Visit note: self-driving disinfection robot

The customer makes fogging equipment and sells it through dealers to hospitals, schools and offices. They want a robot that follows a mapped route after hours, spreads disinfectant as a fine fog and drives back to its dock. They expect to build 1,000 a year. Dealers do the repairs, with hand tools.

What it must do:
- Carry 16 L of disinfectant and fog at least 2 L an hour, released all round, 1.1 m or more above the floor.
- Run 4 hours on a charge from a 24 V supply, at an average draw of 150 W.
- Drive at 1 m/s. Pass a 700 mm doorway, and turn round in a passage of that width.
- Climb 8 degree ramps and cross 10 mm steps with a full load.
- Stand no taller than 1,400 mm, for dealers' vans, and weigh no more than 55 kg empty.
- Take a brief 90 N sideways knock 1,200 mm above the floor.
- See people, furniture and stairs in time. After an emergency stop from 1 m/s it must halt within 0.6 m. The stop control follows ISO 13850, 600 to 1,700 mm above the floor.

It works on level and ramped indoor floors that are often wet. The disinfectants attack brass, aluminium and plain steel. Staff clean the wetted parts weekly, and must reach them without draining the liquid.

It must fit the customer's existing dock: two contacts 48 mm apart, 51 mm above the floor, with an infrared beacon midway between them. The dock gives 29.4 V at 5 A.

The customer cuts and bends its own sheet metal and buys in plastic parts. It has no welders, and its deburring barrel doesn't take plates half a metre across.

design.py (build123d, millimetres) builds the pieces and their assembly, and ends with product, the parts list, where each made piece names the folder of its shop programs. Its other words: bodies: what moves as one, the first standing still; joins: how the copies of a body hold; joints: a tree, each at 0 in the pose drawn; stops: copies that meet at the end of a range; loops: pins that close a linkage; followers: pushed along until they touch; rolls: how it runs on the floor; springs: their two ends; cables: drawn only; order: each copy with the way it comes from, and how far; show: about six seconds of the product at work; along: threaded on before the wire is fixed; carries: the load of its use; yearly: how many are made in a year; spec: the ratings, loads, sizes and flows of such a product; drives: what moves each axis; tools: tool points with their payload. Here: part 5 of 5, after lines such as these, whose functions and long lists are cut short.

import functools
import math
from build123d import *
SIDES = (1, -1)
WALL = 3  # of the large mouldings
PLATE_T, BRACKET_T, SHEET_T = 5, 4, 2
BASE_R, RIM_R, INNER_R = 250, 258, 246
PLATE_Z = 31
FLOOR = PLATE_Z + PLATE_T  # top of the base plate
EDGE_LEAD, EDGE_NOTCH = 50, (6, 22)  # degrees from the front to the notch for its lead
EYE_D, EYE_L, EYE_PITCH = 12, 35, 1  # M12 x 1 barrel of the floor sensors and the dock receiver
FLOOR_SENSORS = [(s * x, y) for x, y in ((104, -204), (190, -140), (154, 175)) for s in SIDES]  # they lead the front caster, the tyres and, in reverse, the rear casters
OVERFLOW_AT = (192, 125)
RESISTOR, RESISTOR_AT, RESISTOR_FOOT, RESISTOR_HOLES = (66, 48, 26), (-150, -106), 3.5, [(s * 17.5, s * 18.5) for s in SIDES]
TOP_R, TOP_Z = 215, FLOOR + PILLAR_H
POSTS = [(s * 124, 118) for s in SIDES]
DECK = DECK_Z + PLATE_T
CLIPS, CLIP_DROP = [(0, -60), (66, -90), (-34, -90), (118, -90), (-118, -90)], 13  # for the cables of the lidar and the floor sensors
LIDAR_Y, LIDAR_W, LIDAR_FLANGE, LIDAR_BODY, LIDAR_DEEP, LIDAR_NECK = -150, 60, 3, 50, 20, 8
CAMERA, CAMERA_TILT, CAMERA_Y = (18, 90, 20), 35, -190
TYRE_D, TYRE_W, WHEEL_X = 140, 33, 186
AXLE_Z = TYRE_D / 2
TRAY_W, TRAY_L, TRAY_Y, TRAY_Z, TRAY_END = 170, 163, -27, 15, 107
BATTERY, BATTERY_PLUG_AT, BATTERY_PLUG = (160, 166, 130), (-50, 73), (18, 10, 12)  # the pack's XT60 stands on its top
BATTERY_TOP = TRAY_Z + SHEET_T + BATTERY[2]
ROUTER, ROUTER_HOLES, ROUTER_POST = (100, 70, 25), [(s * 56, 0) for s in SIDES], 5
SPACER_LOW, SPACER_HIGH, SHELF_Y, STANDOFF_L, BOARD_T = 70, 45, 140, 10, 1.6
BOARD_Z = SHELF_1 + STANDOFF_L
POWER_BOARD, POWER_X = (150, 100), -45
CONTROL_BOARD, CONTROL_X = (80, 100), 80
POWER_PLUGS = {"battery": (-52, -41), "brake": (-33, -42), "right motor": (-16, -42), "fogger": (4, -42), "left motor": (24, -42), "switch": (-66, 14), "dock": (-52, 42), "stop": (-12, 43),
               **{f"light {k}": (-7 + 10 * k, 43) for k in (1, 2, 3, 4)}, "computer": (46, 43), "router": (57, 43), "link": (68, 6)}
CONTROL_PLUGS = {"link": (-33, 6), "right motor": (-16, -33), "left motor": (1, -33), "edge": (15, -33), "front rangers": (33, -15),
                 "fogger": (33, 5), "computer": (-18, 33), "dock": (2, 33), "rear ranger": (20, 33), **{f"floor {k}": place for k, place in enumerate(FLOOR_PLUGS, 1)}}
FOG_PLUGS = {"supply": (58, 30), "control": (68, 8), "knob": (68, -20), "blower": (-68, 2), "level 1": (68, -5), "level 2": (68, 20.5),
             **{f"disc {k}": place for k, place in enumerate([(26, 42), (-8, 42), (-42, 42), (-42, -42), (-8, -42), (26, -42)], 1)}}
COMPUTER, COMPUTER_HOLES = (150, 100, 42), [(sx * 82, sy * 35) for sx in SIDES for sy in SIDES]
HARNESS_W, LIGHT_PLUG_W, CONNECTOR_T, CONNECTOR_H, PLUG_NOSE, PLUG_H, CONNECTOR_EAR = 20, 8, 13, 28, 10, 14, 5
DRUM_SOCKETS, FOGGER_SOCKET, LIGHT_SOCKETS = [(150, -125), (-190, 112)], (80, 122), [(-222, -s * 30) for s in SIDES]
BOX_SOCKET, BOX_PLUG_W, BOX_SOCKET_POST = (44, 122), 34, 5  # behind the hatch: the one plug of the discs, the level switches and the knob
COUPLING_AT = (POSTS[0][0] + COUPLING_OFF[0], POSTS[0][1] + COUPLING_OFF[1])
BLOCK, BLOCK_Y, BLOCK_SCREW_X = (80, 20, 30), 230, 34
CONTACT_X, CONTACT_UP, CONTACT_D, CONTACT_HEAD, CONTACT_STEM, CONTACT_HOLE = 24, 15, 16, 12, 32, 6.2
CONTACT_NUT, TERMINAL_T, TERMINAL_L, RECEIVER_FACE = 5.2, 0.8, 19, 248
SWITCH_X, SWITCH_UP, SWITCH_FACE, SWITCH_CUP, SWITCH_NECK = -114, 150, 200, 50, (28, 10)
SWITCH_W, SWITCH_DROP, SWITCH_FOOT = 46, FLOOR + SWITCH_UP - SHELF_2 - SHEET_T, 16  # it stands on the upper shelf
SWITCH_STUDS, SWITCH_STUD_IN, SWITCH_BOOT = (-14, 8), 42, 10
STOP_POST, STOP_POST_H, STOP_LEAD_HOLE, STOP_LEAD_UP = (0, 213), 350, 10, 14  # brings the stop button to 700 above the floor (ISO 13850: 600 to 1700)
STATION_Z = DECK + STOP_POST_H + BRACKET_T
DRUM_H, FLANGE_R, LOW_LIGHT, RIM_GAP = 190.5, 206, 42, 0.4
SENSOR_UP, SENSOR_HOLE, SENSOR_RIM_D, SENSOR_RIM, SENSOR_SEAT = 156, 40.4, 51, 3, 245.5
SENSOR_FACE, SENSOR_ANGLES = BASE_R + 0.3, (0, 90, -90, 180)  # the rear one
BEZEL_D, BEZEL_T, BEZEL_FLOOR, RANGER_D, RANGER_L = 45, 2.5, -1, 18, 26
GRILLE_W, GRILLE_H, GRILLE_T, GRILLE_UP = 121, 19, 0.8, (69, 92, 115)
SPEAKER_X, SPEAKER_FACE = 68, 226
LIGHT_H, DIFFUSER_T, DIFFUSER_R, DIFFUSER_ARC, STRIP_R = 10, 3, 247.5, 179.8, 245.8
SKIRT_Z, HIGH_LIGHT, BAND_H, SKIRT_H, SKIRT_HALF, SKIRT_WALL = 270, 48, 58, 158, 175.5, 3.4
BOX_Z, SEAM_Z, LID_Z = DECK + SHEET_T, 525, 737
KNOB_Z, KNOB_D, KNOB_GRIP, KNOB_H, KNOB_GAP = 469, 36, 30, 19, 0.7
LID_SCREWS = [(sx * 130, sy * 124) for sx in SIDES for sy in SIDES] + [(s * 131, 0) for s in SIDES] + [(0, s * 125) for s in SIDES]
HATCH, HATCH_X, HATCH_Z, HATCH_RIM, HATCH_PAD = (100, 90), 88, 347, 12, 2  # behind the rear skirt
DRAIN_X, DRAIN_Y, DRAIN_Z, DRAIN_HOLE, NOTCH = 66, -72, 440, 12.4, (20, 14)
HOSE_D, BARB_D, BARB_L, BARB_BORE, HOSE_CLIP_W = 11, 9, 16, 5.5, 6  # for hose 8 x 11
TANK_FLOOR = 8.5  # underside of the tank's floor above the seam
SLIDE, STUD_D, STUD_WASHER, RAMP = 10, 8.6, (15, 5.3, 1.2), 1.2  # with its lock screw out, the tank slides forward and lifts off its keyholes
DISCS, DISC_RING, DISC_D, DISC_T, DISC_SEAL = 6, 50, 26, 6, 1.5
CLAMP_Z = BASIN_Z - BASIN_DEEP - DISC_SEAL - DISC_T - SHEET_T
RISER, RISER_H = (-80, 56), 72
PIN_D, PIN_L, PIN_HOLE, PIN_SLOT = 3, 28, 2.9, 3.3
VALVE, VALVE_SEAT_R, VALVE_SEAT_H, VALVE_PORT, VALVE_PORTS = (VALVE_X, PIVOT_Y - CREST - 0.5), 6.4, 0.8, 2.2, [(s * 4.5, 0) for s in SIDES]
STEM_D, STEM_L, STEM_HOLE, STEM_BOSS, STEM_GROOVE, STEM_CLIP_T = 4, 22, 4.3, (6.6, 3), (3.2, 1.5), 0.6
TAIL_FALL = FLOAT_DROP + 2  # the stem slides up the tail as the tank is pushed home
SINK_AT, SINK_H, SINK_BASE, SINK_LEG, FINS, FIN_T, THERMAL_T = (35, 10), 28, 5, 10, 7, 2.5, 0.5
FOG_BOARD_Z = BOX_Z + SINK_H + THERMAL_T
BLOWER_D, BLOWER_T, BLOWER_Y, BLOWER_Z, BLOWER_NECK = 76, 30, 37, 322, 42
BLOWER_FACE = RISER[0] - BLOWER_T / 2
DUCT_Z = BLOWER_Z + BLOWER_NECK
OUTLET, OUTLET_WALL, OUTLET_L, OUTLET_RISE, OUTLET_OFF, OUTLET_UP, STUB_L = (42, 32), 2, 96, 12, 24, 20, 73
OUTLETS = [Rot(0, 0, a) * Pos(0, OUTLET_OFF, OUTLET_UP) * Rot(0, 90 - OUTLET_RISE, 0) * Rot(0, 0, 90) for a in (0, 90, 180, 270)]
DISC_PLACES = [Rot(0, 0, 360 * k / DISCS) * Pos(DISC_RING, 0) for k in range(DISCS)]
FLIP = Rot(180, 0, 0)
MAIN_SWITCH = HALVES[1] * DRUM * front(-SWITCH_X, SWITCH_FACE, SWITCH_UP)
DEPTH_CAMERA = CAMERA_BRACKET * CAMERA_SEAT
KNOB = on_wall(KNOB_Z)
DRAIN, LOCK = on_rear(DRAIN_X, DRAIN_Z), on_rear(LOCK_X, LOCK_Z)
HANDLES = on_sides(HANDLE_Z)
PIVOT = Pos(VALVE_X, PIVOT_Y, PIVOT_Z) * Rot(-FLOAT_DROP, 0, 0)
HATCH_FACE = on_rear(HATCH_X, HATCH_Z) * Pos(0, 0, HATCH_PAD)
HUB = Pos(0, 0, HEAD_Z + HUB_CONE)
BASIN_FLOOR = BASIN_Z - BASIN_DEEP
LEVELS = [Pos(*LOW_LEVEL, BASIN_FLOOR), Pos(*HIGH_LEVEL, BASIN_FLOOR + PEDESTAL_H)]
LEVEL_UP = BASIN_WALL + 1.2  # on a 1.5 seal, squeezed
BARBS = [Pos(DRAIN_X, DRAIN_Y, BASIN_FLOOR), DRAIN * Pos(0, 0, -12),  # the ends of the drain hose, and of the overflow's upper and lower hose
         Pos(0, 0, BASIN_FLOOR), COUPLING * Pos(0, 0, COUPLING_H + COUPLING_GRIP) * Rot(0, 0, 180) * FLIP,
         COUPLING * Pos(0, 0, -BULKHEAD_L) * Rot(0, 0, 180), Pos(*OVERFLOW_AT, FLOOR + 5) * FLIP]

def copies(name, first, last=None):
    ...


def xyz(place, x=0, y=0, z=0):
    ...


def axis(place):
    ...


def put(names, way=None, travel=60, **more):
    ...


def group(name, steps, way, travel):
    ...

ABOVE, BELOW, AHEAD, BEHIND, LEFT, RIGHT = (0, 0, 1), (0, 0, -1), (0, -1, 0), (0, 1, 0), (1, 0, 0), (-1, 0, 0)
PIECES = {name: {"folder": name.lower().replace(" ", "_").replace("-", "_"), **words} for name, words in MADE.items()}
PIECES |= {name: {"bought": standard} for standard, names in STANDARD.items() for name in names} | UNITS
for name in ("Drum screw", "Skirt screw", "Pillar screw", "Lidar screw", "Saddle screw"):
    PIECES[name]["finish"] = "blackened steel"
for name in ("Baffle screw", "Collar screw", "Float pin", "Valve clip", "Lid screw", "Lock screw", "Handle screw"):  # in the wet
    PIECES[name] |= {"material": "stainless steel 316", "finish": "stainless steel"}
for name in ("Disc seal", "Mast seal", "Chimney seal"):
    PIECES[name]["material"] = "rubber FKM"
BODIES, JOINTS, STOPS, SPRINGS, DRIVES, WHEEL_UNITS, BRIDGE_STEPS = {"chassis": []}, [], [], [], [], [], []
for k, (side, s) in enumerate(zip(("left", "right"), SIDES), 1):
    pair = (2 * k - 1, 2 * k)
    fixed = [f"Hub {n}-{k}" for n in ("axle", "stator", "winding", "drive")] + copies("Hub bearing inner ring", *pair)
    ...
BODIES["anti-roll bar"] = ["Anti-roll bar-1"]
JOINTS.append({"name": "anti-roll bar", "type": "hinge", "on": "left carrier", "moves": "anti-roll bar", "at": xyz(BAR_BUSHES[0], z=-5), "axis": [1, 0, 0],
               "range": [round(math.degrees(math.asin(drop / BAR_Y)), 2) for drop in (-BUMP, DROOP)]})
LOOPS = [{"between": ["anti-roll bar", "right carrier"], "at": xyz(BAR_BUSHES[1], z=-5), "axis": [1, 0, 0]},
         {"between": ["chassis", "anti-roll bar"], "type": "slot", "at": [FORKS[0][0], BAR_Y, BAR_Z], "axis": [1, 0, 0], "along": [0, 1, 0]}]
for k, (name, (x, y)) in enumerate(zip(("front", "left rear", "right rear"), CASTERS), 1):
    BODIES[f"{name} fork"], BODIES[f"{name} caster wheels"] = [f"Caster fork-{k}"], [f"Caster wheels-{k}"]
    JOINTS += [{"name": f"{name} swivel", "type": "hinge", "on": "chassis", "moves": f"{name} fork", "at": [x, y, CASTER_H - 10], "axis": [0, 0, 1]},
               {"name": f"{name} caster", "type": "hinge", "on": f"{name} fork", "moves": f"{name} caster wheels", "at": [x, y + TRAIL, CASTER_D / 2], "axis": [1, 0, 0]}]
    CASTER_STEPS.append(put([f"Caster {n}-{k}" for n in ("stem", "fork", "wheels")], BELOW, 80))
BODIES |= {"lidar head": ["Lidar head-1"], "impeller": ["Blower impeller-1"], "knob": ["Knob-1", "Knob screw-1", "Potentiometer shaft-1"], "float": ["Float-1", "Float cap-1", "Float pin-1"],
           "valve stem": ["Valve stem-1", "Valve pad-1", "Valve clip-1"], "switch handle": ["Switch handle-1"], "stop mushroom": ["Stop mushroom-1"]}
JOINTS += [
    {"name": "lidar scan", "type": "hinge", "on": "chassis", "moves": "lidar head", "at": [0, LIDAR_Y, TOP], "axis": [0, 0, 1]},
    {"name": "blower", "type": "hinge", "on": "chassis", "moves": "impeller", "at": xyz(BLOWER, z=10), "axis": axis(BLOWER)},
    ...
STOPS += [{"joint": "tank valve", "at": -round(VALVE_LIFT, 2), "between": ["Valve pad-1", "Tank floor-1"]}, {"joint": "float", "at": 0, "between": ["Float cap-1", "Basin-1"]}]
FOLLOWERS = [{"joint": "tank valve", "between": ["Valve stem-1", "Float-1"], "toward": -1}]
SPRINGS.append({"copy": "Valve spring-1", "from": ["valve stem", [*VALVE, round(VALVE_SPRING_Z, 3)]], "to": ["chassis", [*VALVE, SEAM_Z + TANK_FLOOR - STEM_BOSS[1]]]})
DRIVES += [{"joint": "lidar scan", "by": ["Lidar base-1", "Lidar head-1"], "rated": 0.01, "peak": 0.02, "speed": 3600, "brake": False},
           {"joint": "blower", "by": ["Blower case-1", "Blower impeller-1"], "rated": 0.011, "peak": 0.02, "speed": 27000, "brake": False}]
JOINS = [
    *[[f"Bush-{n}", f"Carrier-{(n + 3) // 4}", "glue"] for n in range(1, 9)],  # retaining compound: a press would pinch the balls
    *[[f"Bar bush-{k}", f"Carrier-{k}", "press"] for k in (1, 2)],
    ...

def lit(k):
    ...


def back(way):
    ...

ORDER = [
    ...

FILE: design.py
    *group("fogger", [
        put("Lower box-1"), put(copies("Hatch insert", 1, 4), axis(HATCH_FACE), 15), put("Control panel-1", AHEAD, 20), put(["Potentiometer-1", "Potentiometer shaft-1"], back(axis(KNOB)), 40), put("Potentiometer nut-1", axis(KNOB), 30),
        put("Knob-1", axis(KNOB), 30), put("Knob screw-1", RIGHT, 20), put("Drain cock-1", axis(DRAIN), 40), put("Drain nut-1", back(axis(DRAIN)), 40),
        *group("basin", [put("Basin-1"), put(copies("Disc seal", 1, DISCS) + ["Duct seal-1"], BELOW, 20), put(copies("Fog disc", 1, DISCS), BELOW, 20), put(copies("Disc clamp", 1, DISCS), BELOW, 20),
                         put(copies("Clamp screw", 1, 3 * DISCS), BELOW, 20), put(copies("Level seal", 1, 2), ABOVE, 90), put(copies("Level switch", 1, 2), ABOVE, 100),
                         put(copies("Level nut", 1, 2), BELOW, 40), put(["Hose clip-1", "Hose clip-3"], BELOW, 20)], ABOVE, 110),
        put("Hose clip-2", back(axis(DRAIN)), 20)], ABOVE, 440),
    put(copies("Fogger screw", 1, 4), ABOVE, 30), put("Box plug-1", path=[[0, 0, 30], [HATCH_X - BOX_SOCKET[0], 0, 0], [0, 130, 0]]),
    {"group": "overflow plug", "steps": [put("Coupling plug-1"), put("Hose clip-4", ABOVE, 20)]}, put("@overflow plug", path=[[0, 0, 15], [HATCH_X - COUPLING_AT[0], 0, 0], [0, 130, 0]]),
    put("Hatch-1", axis(HATCH_FACE), 20), put(copies("Hatch screw", 1, 4), axis(HATCH_FACE), 20),
    *group("float", [put("Float-1"), put("Float cap-1", axis(PIVOT * FLIP), 10), put("Float pin-1", RIGHT, PIN_L)], ABOVE, 70),
    put("Light plug-1", ABOVE, 15), *group("front skirt", [put("Front skirt-1"), *lit(2)], AHEAD, 270), put(copies("Skirt screw", 1, 2), AHEAD, 160),
    put("Light plug-2", ABOVE, 15), *group("rear skirt", [put("Rear skirt-1"), *lit(4)], BEHIND, 270), put(copies("Skirt screw", 3, 4), BEHIND, 160),
    {"group": "tank", "steps": [
        put("Tank-1"),
        *[step for k, p in enumerate(HANDLES, 1) for step in (put(f"Tank handle-{k}", axis(p), 60), put(f"Handle plate-{k}", back(axis(p)), 40),
                                                              put(copies("Handle screw", 2 * k - 1, 2 * k), back(axis(p)), 40))],
        put("Level window-1", back(axis(KNOB)), 20), put("Tank floor-1", BELOW, 80), put("Tank adhesive-1", in_place="poured"), put("Basin gasket-1", BELOW, 30), put("Lock insert-1", axis(LOCK), 15),
        put(copies("Stud washer", 1, 4), BELOW, 20), put(copies("Tank screw", 1, 4), BELOW, 30), put(copies("Lid insert", 1, len(LID_SCREWS)), ABOVE, 20), put("Lid gasket-1", ABOVE, 20),
        *group("poppet", [put("Valve stem-1"), put("Valve pad-1", BELOW, STEM_L)], ABOVE, 220), put("Valve spring-1", BELOW, 20), put("Valve clip-1", AHEAD, 8),
        put(["Chimney-1", "Strainer-1"], ABOVE, 210), put("Baffle-1", BELOW, 70), put(copies("Baffle screw", 1, 2), BELOW, 70)]},
    {"put": ["@tank"], "path": [[0, -SLIDE, 0], [0, 0, 200]]}, put("Lock screw-1", axis(LOCK), 20),
    *group("lid", [put("Lid-1"), put("Chimney seal-1", ABOVE, 20), put("Collar-1", ABOVE, 30), put(copies("Collar screw", 1, 3), BELOW, 30), put("Filler cap-1", ABOVE, 20)], ABOVE, 60),
    put(copies("Lid screw", 1, len(LID_SCREWS)), ABOVE, 20),
    *group("mast", [put("Mast-1"), put("Mast seal-2", BELOW, 100), put("Mast seal-1", BELOW, 20), put("Head socket-1", ABOVE, 30), put("Head hub-1", ABOVE, 30),
                    *[put(f"{name}-{k}", axis(p), 45) for k, p in enumerate(OUTLETS, 1) for name in ("Head stub", "Outlet arm")]], ABOVE, 120),
]


def cable(d, colour, *way, start="chassis", moving=0):
    """A cable along straight runs between the points of way, with bends of 3.4 diameters; its first stations, as many as moving, ride on the body start."""
    points = [Vector(*p) for p in way]
    runs = [(b - a).normalized() for a, b in zip(points, points[1:])]
    stations = [(points[0], runs[0])]
    for corner, a, b in zip(points[1:], runs, runs[1:]):
        reach = 3.4 * d * math.tan(math.radians(a.get_angle(b)) / 2)
        stations += [(corner - a * reach, a), (corner + b * reach, b)] if reach > 0.1 else [(corner, a)]
    stations.append((points[-1], runs[-1]))
    return {"d": d, "finish": f"{colour} rubber", "through": [[start if k < moving else "chassis", [round(v, 2) for v in p], [round(v, 4) for v in run]] for k, (p, run) in enumerate(stations)]}


def twin(d, *way, colours=("red", "black")):
    """Two leads side by side."""
    return [cable(d, colour, *[[v + s * 0.36 * d for v in p] for p in way]) for s, colour in zip(SIDES, colours)]


def rising(plugs, name, x, y, board, to):
    """From an upright plug on a board up to the height to."""
    u, v = plugs[name]
    return [(x + u, y + v, board + BOARD_T + 0.5), (x + u, y + v, to)]


def power(name, to=141):
    return rising(POWER_PLUGS, name, POWER_X, SHELF_Y, BOARD_Z, to)


def control(name, to=141):
    return rising(CONTROL_PLUGS, name, CONTROL_X, SHELF_Y, BOARD_Z, to)


def fog(name, x=None, y=None, z=330):
    """From a plug of the fog board up to z, and out from under the drip cover to x or y."""
    plug = rising(FOG_PLUGS, name, *SINK_AT, FOG_BOARD_Z, z)
    return [*plug, (plug[0][0] if x is None else x, plug[0][1] if y is None else y, z)]


def edge_plug(name, to, pole=0):
    """From a plug that lies at the power board's edge, level, out to y = to."""
    u, v = POWER_PLUGS[name]
    return [(POWER_X + u + pole, y, BOARD_Z + BOARD_T + 3) for y in (SHELF_Y + v, to)]


def behind(plug, z, y=211):
    """From a plug out behind the shelves, and up to z."""
    x, _, level = plug[-1]
    return [*plug, (x, y, level), (x, y, z)]


def before(plug, z, y=64):
    """From a plug out in front of the shelves, and up to z."""
    return behind(plug, z, y)


def up_post(k, u, v, z0, z1):
    return [(POSTS[k][0] + u, POSTS[k][1] + v, z) for z in (z0, z1)]


def round_drum(first, last, z):
    """Along the inside of the drum's wall, outside the pillars; angles count from the front."""
    step = 12 if last > first else -12
    return [xyz(Rot(0, 0, a), y=-WALL_WAY, z=z) for a in range(first, last + step, step)]


def service_loop(k, u, way, end):
    """From a drum's plug up, over, down and up again to the height end: slack for drawing the drum 150 off."""
    x, y = DRUM_SOCKETS[k][0] + u, DRUM_SOCKETS[k][1]
    return [(x + way[0] * step, y + way[1] * step, z) for step, z in ((0, PLUG_TOP), (0, 182), (1, 182), (1, 100), (2, 100), (2, end))]


def to_front_socket(u, z):
    """Forward over the left suspension, and down into the back of the front drum's socket."""
    x, y = DRUM_SOCKETS[0]
    return [(x + u, 10, z), (x + u, y + 32, z), (x + u, y + 32, SOCKET_Z), (x + u, y + CONNECTOR_T / 2 - 1, SOCKET_Z)]


def to_rear_socket(u, level, z):
    """Between the rear casters' bracket and the lower shelf at level, and down into the side of the rear drum's socket at z."""
    x, y = DRUM_SOCKETS[1]
    return [(x + u, y, level), (x + u, y, z), (x + HARNESS_W / 2 - 1, y, z)]


def to_right_post(name, u, v, d):
    """From the power board's rear edge over the computer, and up the right post."""
    plug = behind(power(name), LOOM_Z)
    return [*plug, (plug[0][0], POSTS[1][1] + v, LOOM_Z), *up_post(1, u, v, LOOM_Z, NOTCH_Z + d)]


def down_to_floor(k, z):
    """Over a floor sensor at the height z, and down into it."""
    return [(*FLOOR_SENSORS[k - 1], z), (*FLOOR_SENSORS[k - 1], PLATE_Z + EYE_L - 1)]


def through_clip(k, z, far):
    """Forward under the top plate from the height z, and through a clip to y = far."""
    x = CLIPS[k][0]
    return [(x, 10, z), (x, -30, CLIP_Z), (x, far, CLIP_Z)]


def box_way(k):
    """Where the kth lead lies along the box's connector."""
    return BOX_SOCKET[1] + 3.6 * (k - 5)


def to_box_socket(name, k, z, *way):
    """From a plug of the fog board, under the drip cover at z, and down into the side of the box's socket."""
    x, y, level = BOX_SOCKET[0] - 22 - 1.5 * k, box_way(k), DECK + 20
    return [*rising(FOG_PLUGS, name, *SINK_AT, FOG_BOARD_Z, z), *[(u, v, z) for u, v in way], (x, y, z), (x, y, level), (BOX_SOCKET[0] - CONNECTOR_T / 2 + 1, y, level)]


def from_box_plug(k, z, *way):
    """From the box's plug up to z, and along way over the drip cover."""
    return [(BOX_SOCKET[0], box_way(k), DECK_PLUG_TOP + BOX_SOCKET_POST), (BOX_SOCKET[0], box_way(k), z), *[(u, v, z) for u, v in way]]


def hose(first, last, *way):
    """Hose 8 x 11 between two barbs, with an ear clamp behind the bead of each."""
    near, far = ([xyz(BARBS[k], z=z) for z in (-2, -HOSE_CLIP_W)] for k in (first, last))
    return cable(HOSE_D, "white", *near, *way, *far[::-1])


PLUG_Z, LOOM_Z, NOTCH_Z, WALL_WAY = BOARD_Z + BOARD_T + 3, 200, BOX_Z + 7, BASE_R - WALL - 2.5
LOW_LIGHT_Z, HIGH_LIGHT_Z, SENSOR_Z, SWITCH_Z, RANGER_END = FLOOR + LOW_LIGHT, SKIRT_Z + HIGH_LIGHT, FLOOR + SENSOR_UP, FLOOR + SWITCH_UP, SENSOR_FACE + BEZEL_FLOOR - RANGER_L
TERMINAL_Y, CLIP_Z, CONTACT_Z = BLOCK_Y - BLOCK[1] / 2 - CONTACT_NUT - TERMINAL_T / 2, TOP_Z - CLIP_DROP, FLOOR + CONTACT_UP
COMPUTER_FACE, ROUTER_FACE = SHELF_Y - COMPUTER[1] / 2, TRAY_Y + ROUTER[1] / 2
SOCKET_Z, PLUG_TOP, DECK_PLUG_TOP, STRIP_END = FLOOR + 16, FLOOR + CONNECTOR_H + PLUG_H - 1, DECK + CONNECTOR_H + PLUG_H - 1, STRIP_R + 0.6
PACK_X, PACK_Y = BATTERY_PLUG_AT[0], TRAY_Y + BATTERY_PLUG_AT[1]
SWITCH_PLUG_X, SWITCH_PLUG_Y = POWER_X + POWER_PLUGS["switch"][0], SHELF_Y + POWER_PLUGS["switch"][1]
DISC_WAYS = [(322, (61, 84), (30, 92)), (326, (20, 84)), (322, (-7, 100)), (330, (-14, 30), (-14, 100)), (334, (8, 30), (8, 100)), (338, (44, 30), (0, 100))]  # height, and corners
LEVEL_WAYS = [(318, (78, 40), (72, 72), (-20, 80), (-20, 120)), (335, (84, 66), (40, 80), (24, 100), (24, 133))]

# Rails, all from the power board:
#   FUSED  24 V, 30 A   battery (J1) behind fuse F1. The dock (J6, 29.4 V 5 A) feeds it through fuse F3 and diodes D3, D5: a flat pack charges with the robot off,
#                       and the contacts are dead off the dock
#   VBAT   24 V, 30 A   behind the main switch (J2)
#   DRIVE  24 V, 30 A   VBAT through the soft-start transistors Q4 to Q6 and relay K1: both hub servos (J3, J5; 4 A each, 12 A peak, fused at 15 A) and the fogger (J4; 5.6 A, fused at 10 A)
#   +12V   12 V, 3 A    converter U1: computer (J12), router (J13), and the four LED strips (J8 to J11), switched by Q3
#   +5V    5 V, 1 A     converter U2: through the link (J14) to the controller, and on to the rangers, the floor sensors, the safety edge, the dock receiver and the servos' logic
# The stop button (J7) has two contacts: one drops K1, the other shuts Q4 to Q6. Both hold themselves in, so that releasing the button starts nothing: that takes a START pulse,
# which the controller gives on the operator's command. The controller reads the stop circuit, DRIVE and the dock's voltage.
# When K1 drops it lays the brake resistor (J15) across the servos, which stops the full robot within 0.5 m from 1 m/s. Their logic stays fed, and they then short their windings:
# on 8 degrees the full robot creeps at about 0.1 m/s. They have no holding brake, and with the main switch off it rolls, so it is parked and docked on level floors.
# Each hub servo has its drive and encoder inside; it is commanded and read over CAN by the controller (J3, J5, which also carry its 5 V).
# The rangers share the controller's RS485 bus (J2, J4). The safety edge (J6) and the six floor sensors (J9, J10, J12 to J15) stop the drives; the dock receiver (J11) steers the robot on to its dock.
# The computer talks to the controller (J8); it feeds and reads the lidar and the depth camera over USB, and drives the speaker.
# The camera sees a drop 1 m before the front caster gets there; a stop from 1 m/s takes 0.37 m, with 0.15 s of delay. Without the camera, in reverse and on the spot the controller
# holds the robot to 0.2 m/s, from which a floor sensor stops it within 15 mm.
# The fog board has an oscillator for each disc (J1 to J6) and switches the blower (J10). The knob (J9) sets their current, from a reference that runs through the low level switch (J11)
# and a thermistor at each transistor, so that a dry basin or a hot stage stops the discs without software. The controller (J8) reads that switch, and the high one (J12), which reports a leaking valve.
# A single line to a servo, a sensor, the lidar or another board is a sheathed cable with all its cores; its plugs are those of the boards
CABLES = [
    # Power; the battery's leads have a loop that lets the pack down far enough to be unplugged
    *[cable(4.5, colour, (PACK_X + pole, PACK_Y, BATTERY_TOP + BATTERY_PLUG[2] - 1), (PACK_X + pole, PACK_Y, 194), (PACK_X + pole, y, 194), (plug[0][0], y, 194), (plug[0][0], 45, 194), (plug[0][0], 45, PLUG_Z), plug[0])
      for colour, y, pole in (("red", -52, 3.6), ("black", -45, -3.6)) for plug in [edge_plug("battery", 45, -pole)]],
    *[cable(4.5, "red", (SWITCH_PLUG_X, SWITCH_PLUG_Y + pole, PLUG_Z), (x, SWITCH_PLUG_Y + pole, PLUG_Z), (x, SWITCH_FACE - SWITCH_STUD_IN, SWITCH_Z + up),
            xyz(MAIN_SWITCH, SWITCH_W / 2 + SWITCH_BOOT - 1, up, -SWITCH_STUD_IN)) for pole, x, up in zip((3.6, -3.6), (-165, -172), SWITCH_STUDS)],
    *[cable(2.5, colour, *edge_plug("dock", TERMINAL_Y, s * 2.5), (POWER_X + POWER_PLUGS["dock"][0] + s * 2.5, TERMINAL_Y, z), (s * CONTACT_X, TERMINAL_Y, z),
            (s * CONTACT_X, TERMINAL_Y, CONTACT_Z + TERMINAL_L - 1)) for s, colour, z in zip(SIDES, ("red", "black"), (98, 92))],
    *[cable(2.5, "brown", *[(x + s * 1.9, y, z) for x, y, z in before(power("brake"), 188, 62 + 1.5 * s)], (-118 + 2 * s, 30, 188), (-118 + 2 * s, RESISTOR_AT[1] + 12, 188), (x, RESISTOR_AT[1], 150),
            (x, RESISTOR_AT[1], FLOOR + RESISTOR[2] / 2), (x - 10 * s, RESISTOR_AT[1], FLOOR + RESISTOR[2] / 2)) for s in SIDES for x in [RESISTOR_AT[0] + s * (RESISTOR[0] / 2 + 19)]],
    # Hub servos: two leads of 1.5 mm2 and the CAN cable, through the axle
    *[cable(2.6, colour, (s * (WHEEL_X - 9), -1.1, AXLE_Z + 1.4 * pole), (s * (98 + 1.5 * pole), -1.1, AXLE_Z + 1.4 * pole), (s * (106 + 1.5 * pole), -22, 132), (s * (106 + 1.5 * pole), 67 + 1.5 * pole, 132),
            *edge_plug(f"{side} motor", 67 + 1.5 * pole, 2.5 * pole)[::-1], start=f"{side} carrier", moving=2) for side, s in zip(("left", "right"), SIDES) for colour, pole in zip(("red", "black"), SIDES)],
    *[cable(2.4, "blue", (s * (WHEEL_X - 9), 1.9, AXLE_Z), (s * 104, 1.9, AXLE_Z), (s * 114, -18, 141), (s * 114, 72, 141), (control(f"{side} motor")[0][0], 72 + 12 * (s > 0), 141),
            *control(f"{side} motor")[::-1], start=f"{side} carrier", moving=2) for side, s in zip(("left", "right"), SIDES)],
    # On the chassis
    cable(3, "grey", *power("link"), *control("link")[::-1]),
    cable(3, "grey", *behind(control("computer"), 175), (control("computer")[0][0], SHELF_Y + COMPUTER[1] / 2 - 1, 175)),
    *twin(1.8, *behind(power("computer"), 175), (power("computer")[0][0], SHELF_Y + COMPUTER[1] / 2 - 1, 175)),
    *twin(1.4, *behind(power("router"), 206), (power("router")[0][0], 36, 206), (power("router")[0][0], 36, 165), (power("router")[0][0], ROUTER_FACE - 1, 165)),
    cable(5, "blue", (32, ROUTER_FACE - 1, 167), (32, COMPUTER_FACE + 1, 167)),
    cable(3.5, "black", (0, LIDAR_Y + LIDAR_BODY / 2 - 1, CLIP_Z), (0, 24, CLIP_Z), (0, 55, 176), (0, COMPUTER_FACE + 1, 176)),
    cable(4, "black", xyz(DEPTH_CAMERA, y=1 - CAMERA[1] / 2, z=CAMERA[2] / 2), xyz(DEPTH_CAMERA, y=-CAMERA[1], z=CAMERA[2] / 2), (-122, -203, NOTCH_Z), (-165, -177, NOTCH_Z), (-208, -118, 293),
          (-208, POSTS[1][1] - 6, 293), (-180, POSTS[1][1] - 6, NOTCH_Z), *up_post(1, 1, -6, NOTCH_Z, 175), (1 - COMPUTER[0] / 2, POSTS[1][1] - 6, 175)),
    cable(3, "black", *before(control("floor 1", 146), 192, 61), *through_clip(1, 192, -170), *down_to_floor(1, CLIP_Z)),
    cable(3, "black", *before(control("floor 2", 146), 189, 61), (56, 24, 189), *through_clip(2, 189, -170), *down_to_floor(2, CLIP_Z)),
    cable(3, "black", *before(control("floor 3", 146), 190, 61), *through_clip(3, 190, -106), *down_to_floor(3, CLIP_Z)),
    cable(3, "black", *before(control("floor 4", 146), 202, 58), (CLIPS[4][0], 58, 202), *through_clip(4, 202, -106), *down_to_floor(4, CLIP_Z)),
    cable(3, "black", *control("floor 5", 131), (120, 184, 131), *down_to_floor(5, 131)),
    cable(3, "black", *control("floor 6", 136), (120, 182, 136), (156, 152, 136), (156, 152, 98), (-120, 152, 98), *down_to_floor(6, 98)),
    cable(2.4, "black", *before(control("edge", 146), 206, 61), (170, -60, 206), *[xyz(Rot(0, 0, EDGE_LEAD), y=-r, z=z) for r, z in ((BASE_R - 17, 206), (BASE_R - 17, PLATE_Z + 2.5), (BASE_R + 1, PLATE_Z + 2.5))]),
    cable(3, "black", *behind(control("dock"), 96), (0, 196, 96), (0, 196, CONTACT_Z), (0, RECEIVER_FACE - EYE_L + 1, CONTACT_Z)),
    cable(4, "yellow", *to_right_post("stop", 3, 0, 0), (POSTS[1][0] + 3, 190, NOTCH_Z), (-60, STOP_POST[1], DECK + STOP_LEAD_UP), (*STOP_POST, DECK + STOP_LEAD_UP), (*STOP_POST, STATION_Z + 1)),
    # To the sockets
    cable(3, "black", *before(control("front rangers", 146), 196, 61), *to_front_socket(5, 196)),
    *twin(1.4, (50, COMPUTER_FACE + 1, 172), (50, 52, 172), (50, 52, LOOM_Z), *to_front_socket(0, LOOM_Z)),
    *twin(1.2, *behind(power("light 1"), 210), (power("light 1")[0][0], 40, 210), *to_front_socket(-5, 210)),
    cable(3, "black", *behind(control("rear ranger"), 93), *to_rear_socket(28, 93, SOCKET_Z + 4)),
    *twin(1.2, *behind(power("light 2"), 88, 207), (-50, 125, 88), *to_rear_socket(36, 88, SOCKET_Z - 2)),
    *[lead for k, v, (x, y) in zip((3, 4), (-2, 2), LIGHT_SOCKETS) for lead in
      twin(1.2, *to_right_post(f"light {k}", -4, v, v), (-202, POSTS[1][1] + v, NOTCH_Z + v), (-202, y, NOTCH_Z + v), (x + CONNECTOR_T / 2 - 1, y, NOTCH_Z + v))],
    cable(5.5, "black", *edge_plug("fogger", 68), (POWER_X + POWER_PLUGS["fogger"][0], 68, 194), (POSTS[0][0] - 5, 68, 194), *up_post(0, -5, 2.5, 194, 297), (FOGGER_SOCKET[0] + HARNESS_W / 2 - 1, FOGGER_SOCKET[1] + 2, 297)),
    cable(3, "grey", *control("fogger"), (156, SHELF_Y + CONTROL_PLUGS["fogger"][1], 141), (156, SHELF_Y + CONTROL_PLUGS["fogger"][1], LOOM_Z), (96, 135, LOOM_Z), (96, 108, LOOM_Z),
          *up_post(0, -4.5, -4, LOOM_Z, 290), (FOGGER_SOCKET[0] + HARNESS_W / 2 - 1, FOGGER_SOCKET[1] - 3, 290)),
    # In the drum halves and the skirts, from their plugs
    cable(3, "black", *service_loop(0, -6, (-22, -14), SENSOR_Z - 10), (30, -190, SENSOR_Z - 10), (0, -200, SENSOR_Z), (0, -RANGER_END - 1, SENSOR_Z)),
    *[cable(3, "black", *service_loop(0, u, way, 162), *round_drum(first, 66 * s, 162), (s * 228, -60, 170), (s * 208, -30, SENSOR_Z), (s * 208, 0, SENSOR_Z), (s * (RANGER_END + 1), 0, SENSOR_Z))
      for s, u, way, first in ((1, 3, (4, -24), 54), (-1, 0, (-8, -32), 30))],
    *twin(1.4, *service_loop(0, -3, (-22, -24), FLOOR + GRILLE_UP[1]), (30, -190, FLOOR + GRILLE_UP[1]), (30, 17 - SPEAKER_FACE, FLOOR + GRILLE_UP[1])),
    *twin(1.2, *service_loop(0, 6, (10, -16), 130), *round_drum(54, 78, 95), (236, -8, 95), (236, -8, LOW_LIGHT_Z), (STRIP_END, -8, LOW_LIGHT_Z)),
    cable(3, "black", *service_loop(1, 4, (2, 21), 140), *round_drum(-144, -156, 140), (0, 228, 140), (0, 209, SENSOR_Z), (0, RANGER_END + 1, SENSOR_Z)),
    *twin(1.2, *service_loop(1, -4, (0, 10), 130), *round_drum(-114, -102, 130), (-236, 8, 130), (-236, 8, LOW_LIGHT_Z), (-STRIP_END, 8, LOW_LIGHT_Z)),
    *[lead for s, (x, y) in zip((-1, 1), LIGHT_SOCKETS) for lead in
      twin(1.2, (x, y, DECK_PLUG_TOP), (x, y, 336), (-210, 80 * s, 336), (-226, 80 * s, 329), (-236, 8 * s, 329), (-236, 8 * s, HIGH_LIGHT_Z), (-STRIP_END, 8 * s, HIGH_LIGHT_Z))],
    # In the fogger
    *twin(1.8, (FOGGER_SOCKET[0] - 4, FOGGER_SOCKET[1], DECK_PLUG_TOP), (FOGGER_SOCKET[0] - 4, FOGGER_SOCKET[1], 333), *fog("supply", y=80, z=333)[::-1]),
    cable(3, "grey", (FOGGER_SOCKET[0] + 4, FOGGER_SOCKET[1], DECK_PLUG_TOP), (FOGGER_SOCKET[0] + 4, FOGGER_SOCKET[1], 330), (126, 70, 330), *fog("control", x=126)[::-1]),
    *twin(1.2, *fog("blower", x=BLOWER_FACE + BLOWER_T - 0.6, z=334)),
    *[lead for k, (z, *way) in enumerate(DISC_WAYS, 1) for lead in twin(1.4, *to_box_socket(f"disc {k}", k, z, *way), colours=("yellow", "black"))],
    *[lead for k, (z, *way) in enumerate(LEVEL_WAYS, 1) for lead in twin(1.2, *to_box_socket(f"level {k}", DISCS + k, z, *way), colours=("black", "black"))],
    cable(2.5, "grey", *to_box_socket("knob", 9, 340.5, (76, 30), (-28, 120))),
    *[lead for k, p in enumerate(DISC_PLACES, 1) for x, y, _ in [xyz(p)] for lead in
      twin(1.4, *from_box_plug(k, 352 + 3 * k, (0.8 * x - 6, 76), (x, y)), xyz(p, z=CLAMP_Z + SHEET_T + 1), colours=("yellow", "black"))],
    *[lead for k, p in enumerate(LEVELS, 1) for lead in twin(1.2, *from_box_plug(DISCS + k, 370 + 3 * k, (xyz(p)[0] + 12, 60), xyz(p)[:2]), xyz(p, z=LEVEL_UP - 13), colours=("black", "black"))],
    cable(2.5, "grey", *from_box_plug(9, 379, (-12, 76), (-12, -90), (0, -125)), (0, -125, KNOB_Z - 0.3), xyz(KNOB, z=-12)),
    hose(0, 1, (DRAIN_X, DRAIN_Y, 392), (DRAIN_X, 40, 412), xyz(DRAIN, z=-50)),
    hose(2, 3, (0, 0, 390), (*COUPLING_AT, 394)),
    hose(4, 5, (*COUPLING_AT, 195), (*OVERFLOW_AT, 150)),
]

product = {
    "name": "Autonomous disinfection spray robot",
    "yearly": 1000,
    "pieces": PIECES, "bodies": BODIES, "joins": JOINS, "joints": JOINTS, "loops": LOOPS, "stops": STOPS, "followers": FOLLOWERS, "springs": SPRINGS, "drives": DRIVES, "cables": CABLES, "order": ORDER,
    "rolls": {"along": [0, -1, 0], "wheels": [["left wheel", "Tyre-1"], ["right wheel", "Tyre-2"], ["front caster", "Caster wheels-1"], ["left rear caster", "Caster wheels-2"],
                                              ["right rear caster", "Caster wheels-3"]]},
    "tools": [{"on": "Tank floor-1", "at": [0, 0, SEAM_Z + TANK_FLOOR + 80], "payload_kg": 16}],
    "carries": [{"on": ["Tank floor-1"], "newtons": 160}],
    "show": [
        {"move": {"fog knob": -45, "lidar scan": 360}, "light": True, "seconds": 1},
        {"move": {"roll": 400, "lidar scan": 1440, "blower": 2160, "float": 16}, "seconds": 2, "steady": True},
        {"move": {"front swivel": 180, "left rear swivel": 180, "right rear swivel": 180, "lidar scan": 1800, "blower": 3240, "float": 12}, "seconds": 1},
        {"move": {"roll": 0, "lidar scan": 2880, "blower": 5400}, "seconds": 2, "steady": True},
    ],
    "spec": {"size": [2 * RIM_R, None, 1263], "grams": 47000, "volts": 24, "watts": 150, "run_hours": 4,
             "loads": [{"on": "Head hub-1", "newtons": 90, "way": [1, 0, 0]}],  # a brief knock; a steady push of 50 N lifts a caster of the full robot
             "flows": [{"of": "disinfectant", "in": [*VALVE, SEAM_Z + TANK_FLOOR + WALL + 12], "out": [DISC_RING, 0, BASIN_FLOOR + 20], "open": {"float": 0}, "shut": {"float": round(TAIL_FALL, 1)}, "bore": 1.5},
                       {"of": "air", "in": [*RISER, DUCT_Z + 15], "out": xyz(HUB * OUTLETS[0], z=STUB_L + OUTLET_L - 5), "bore": 12}]},
}
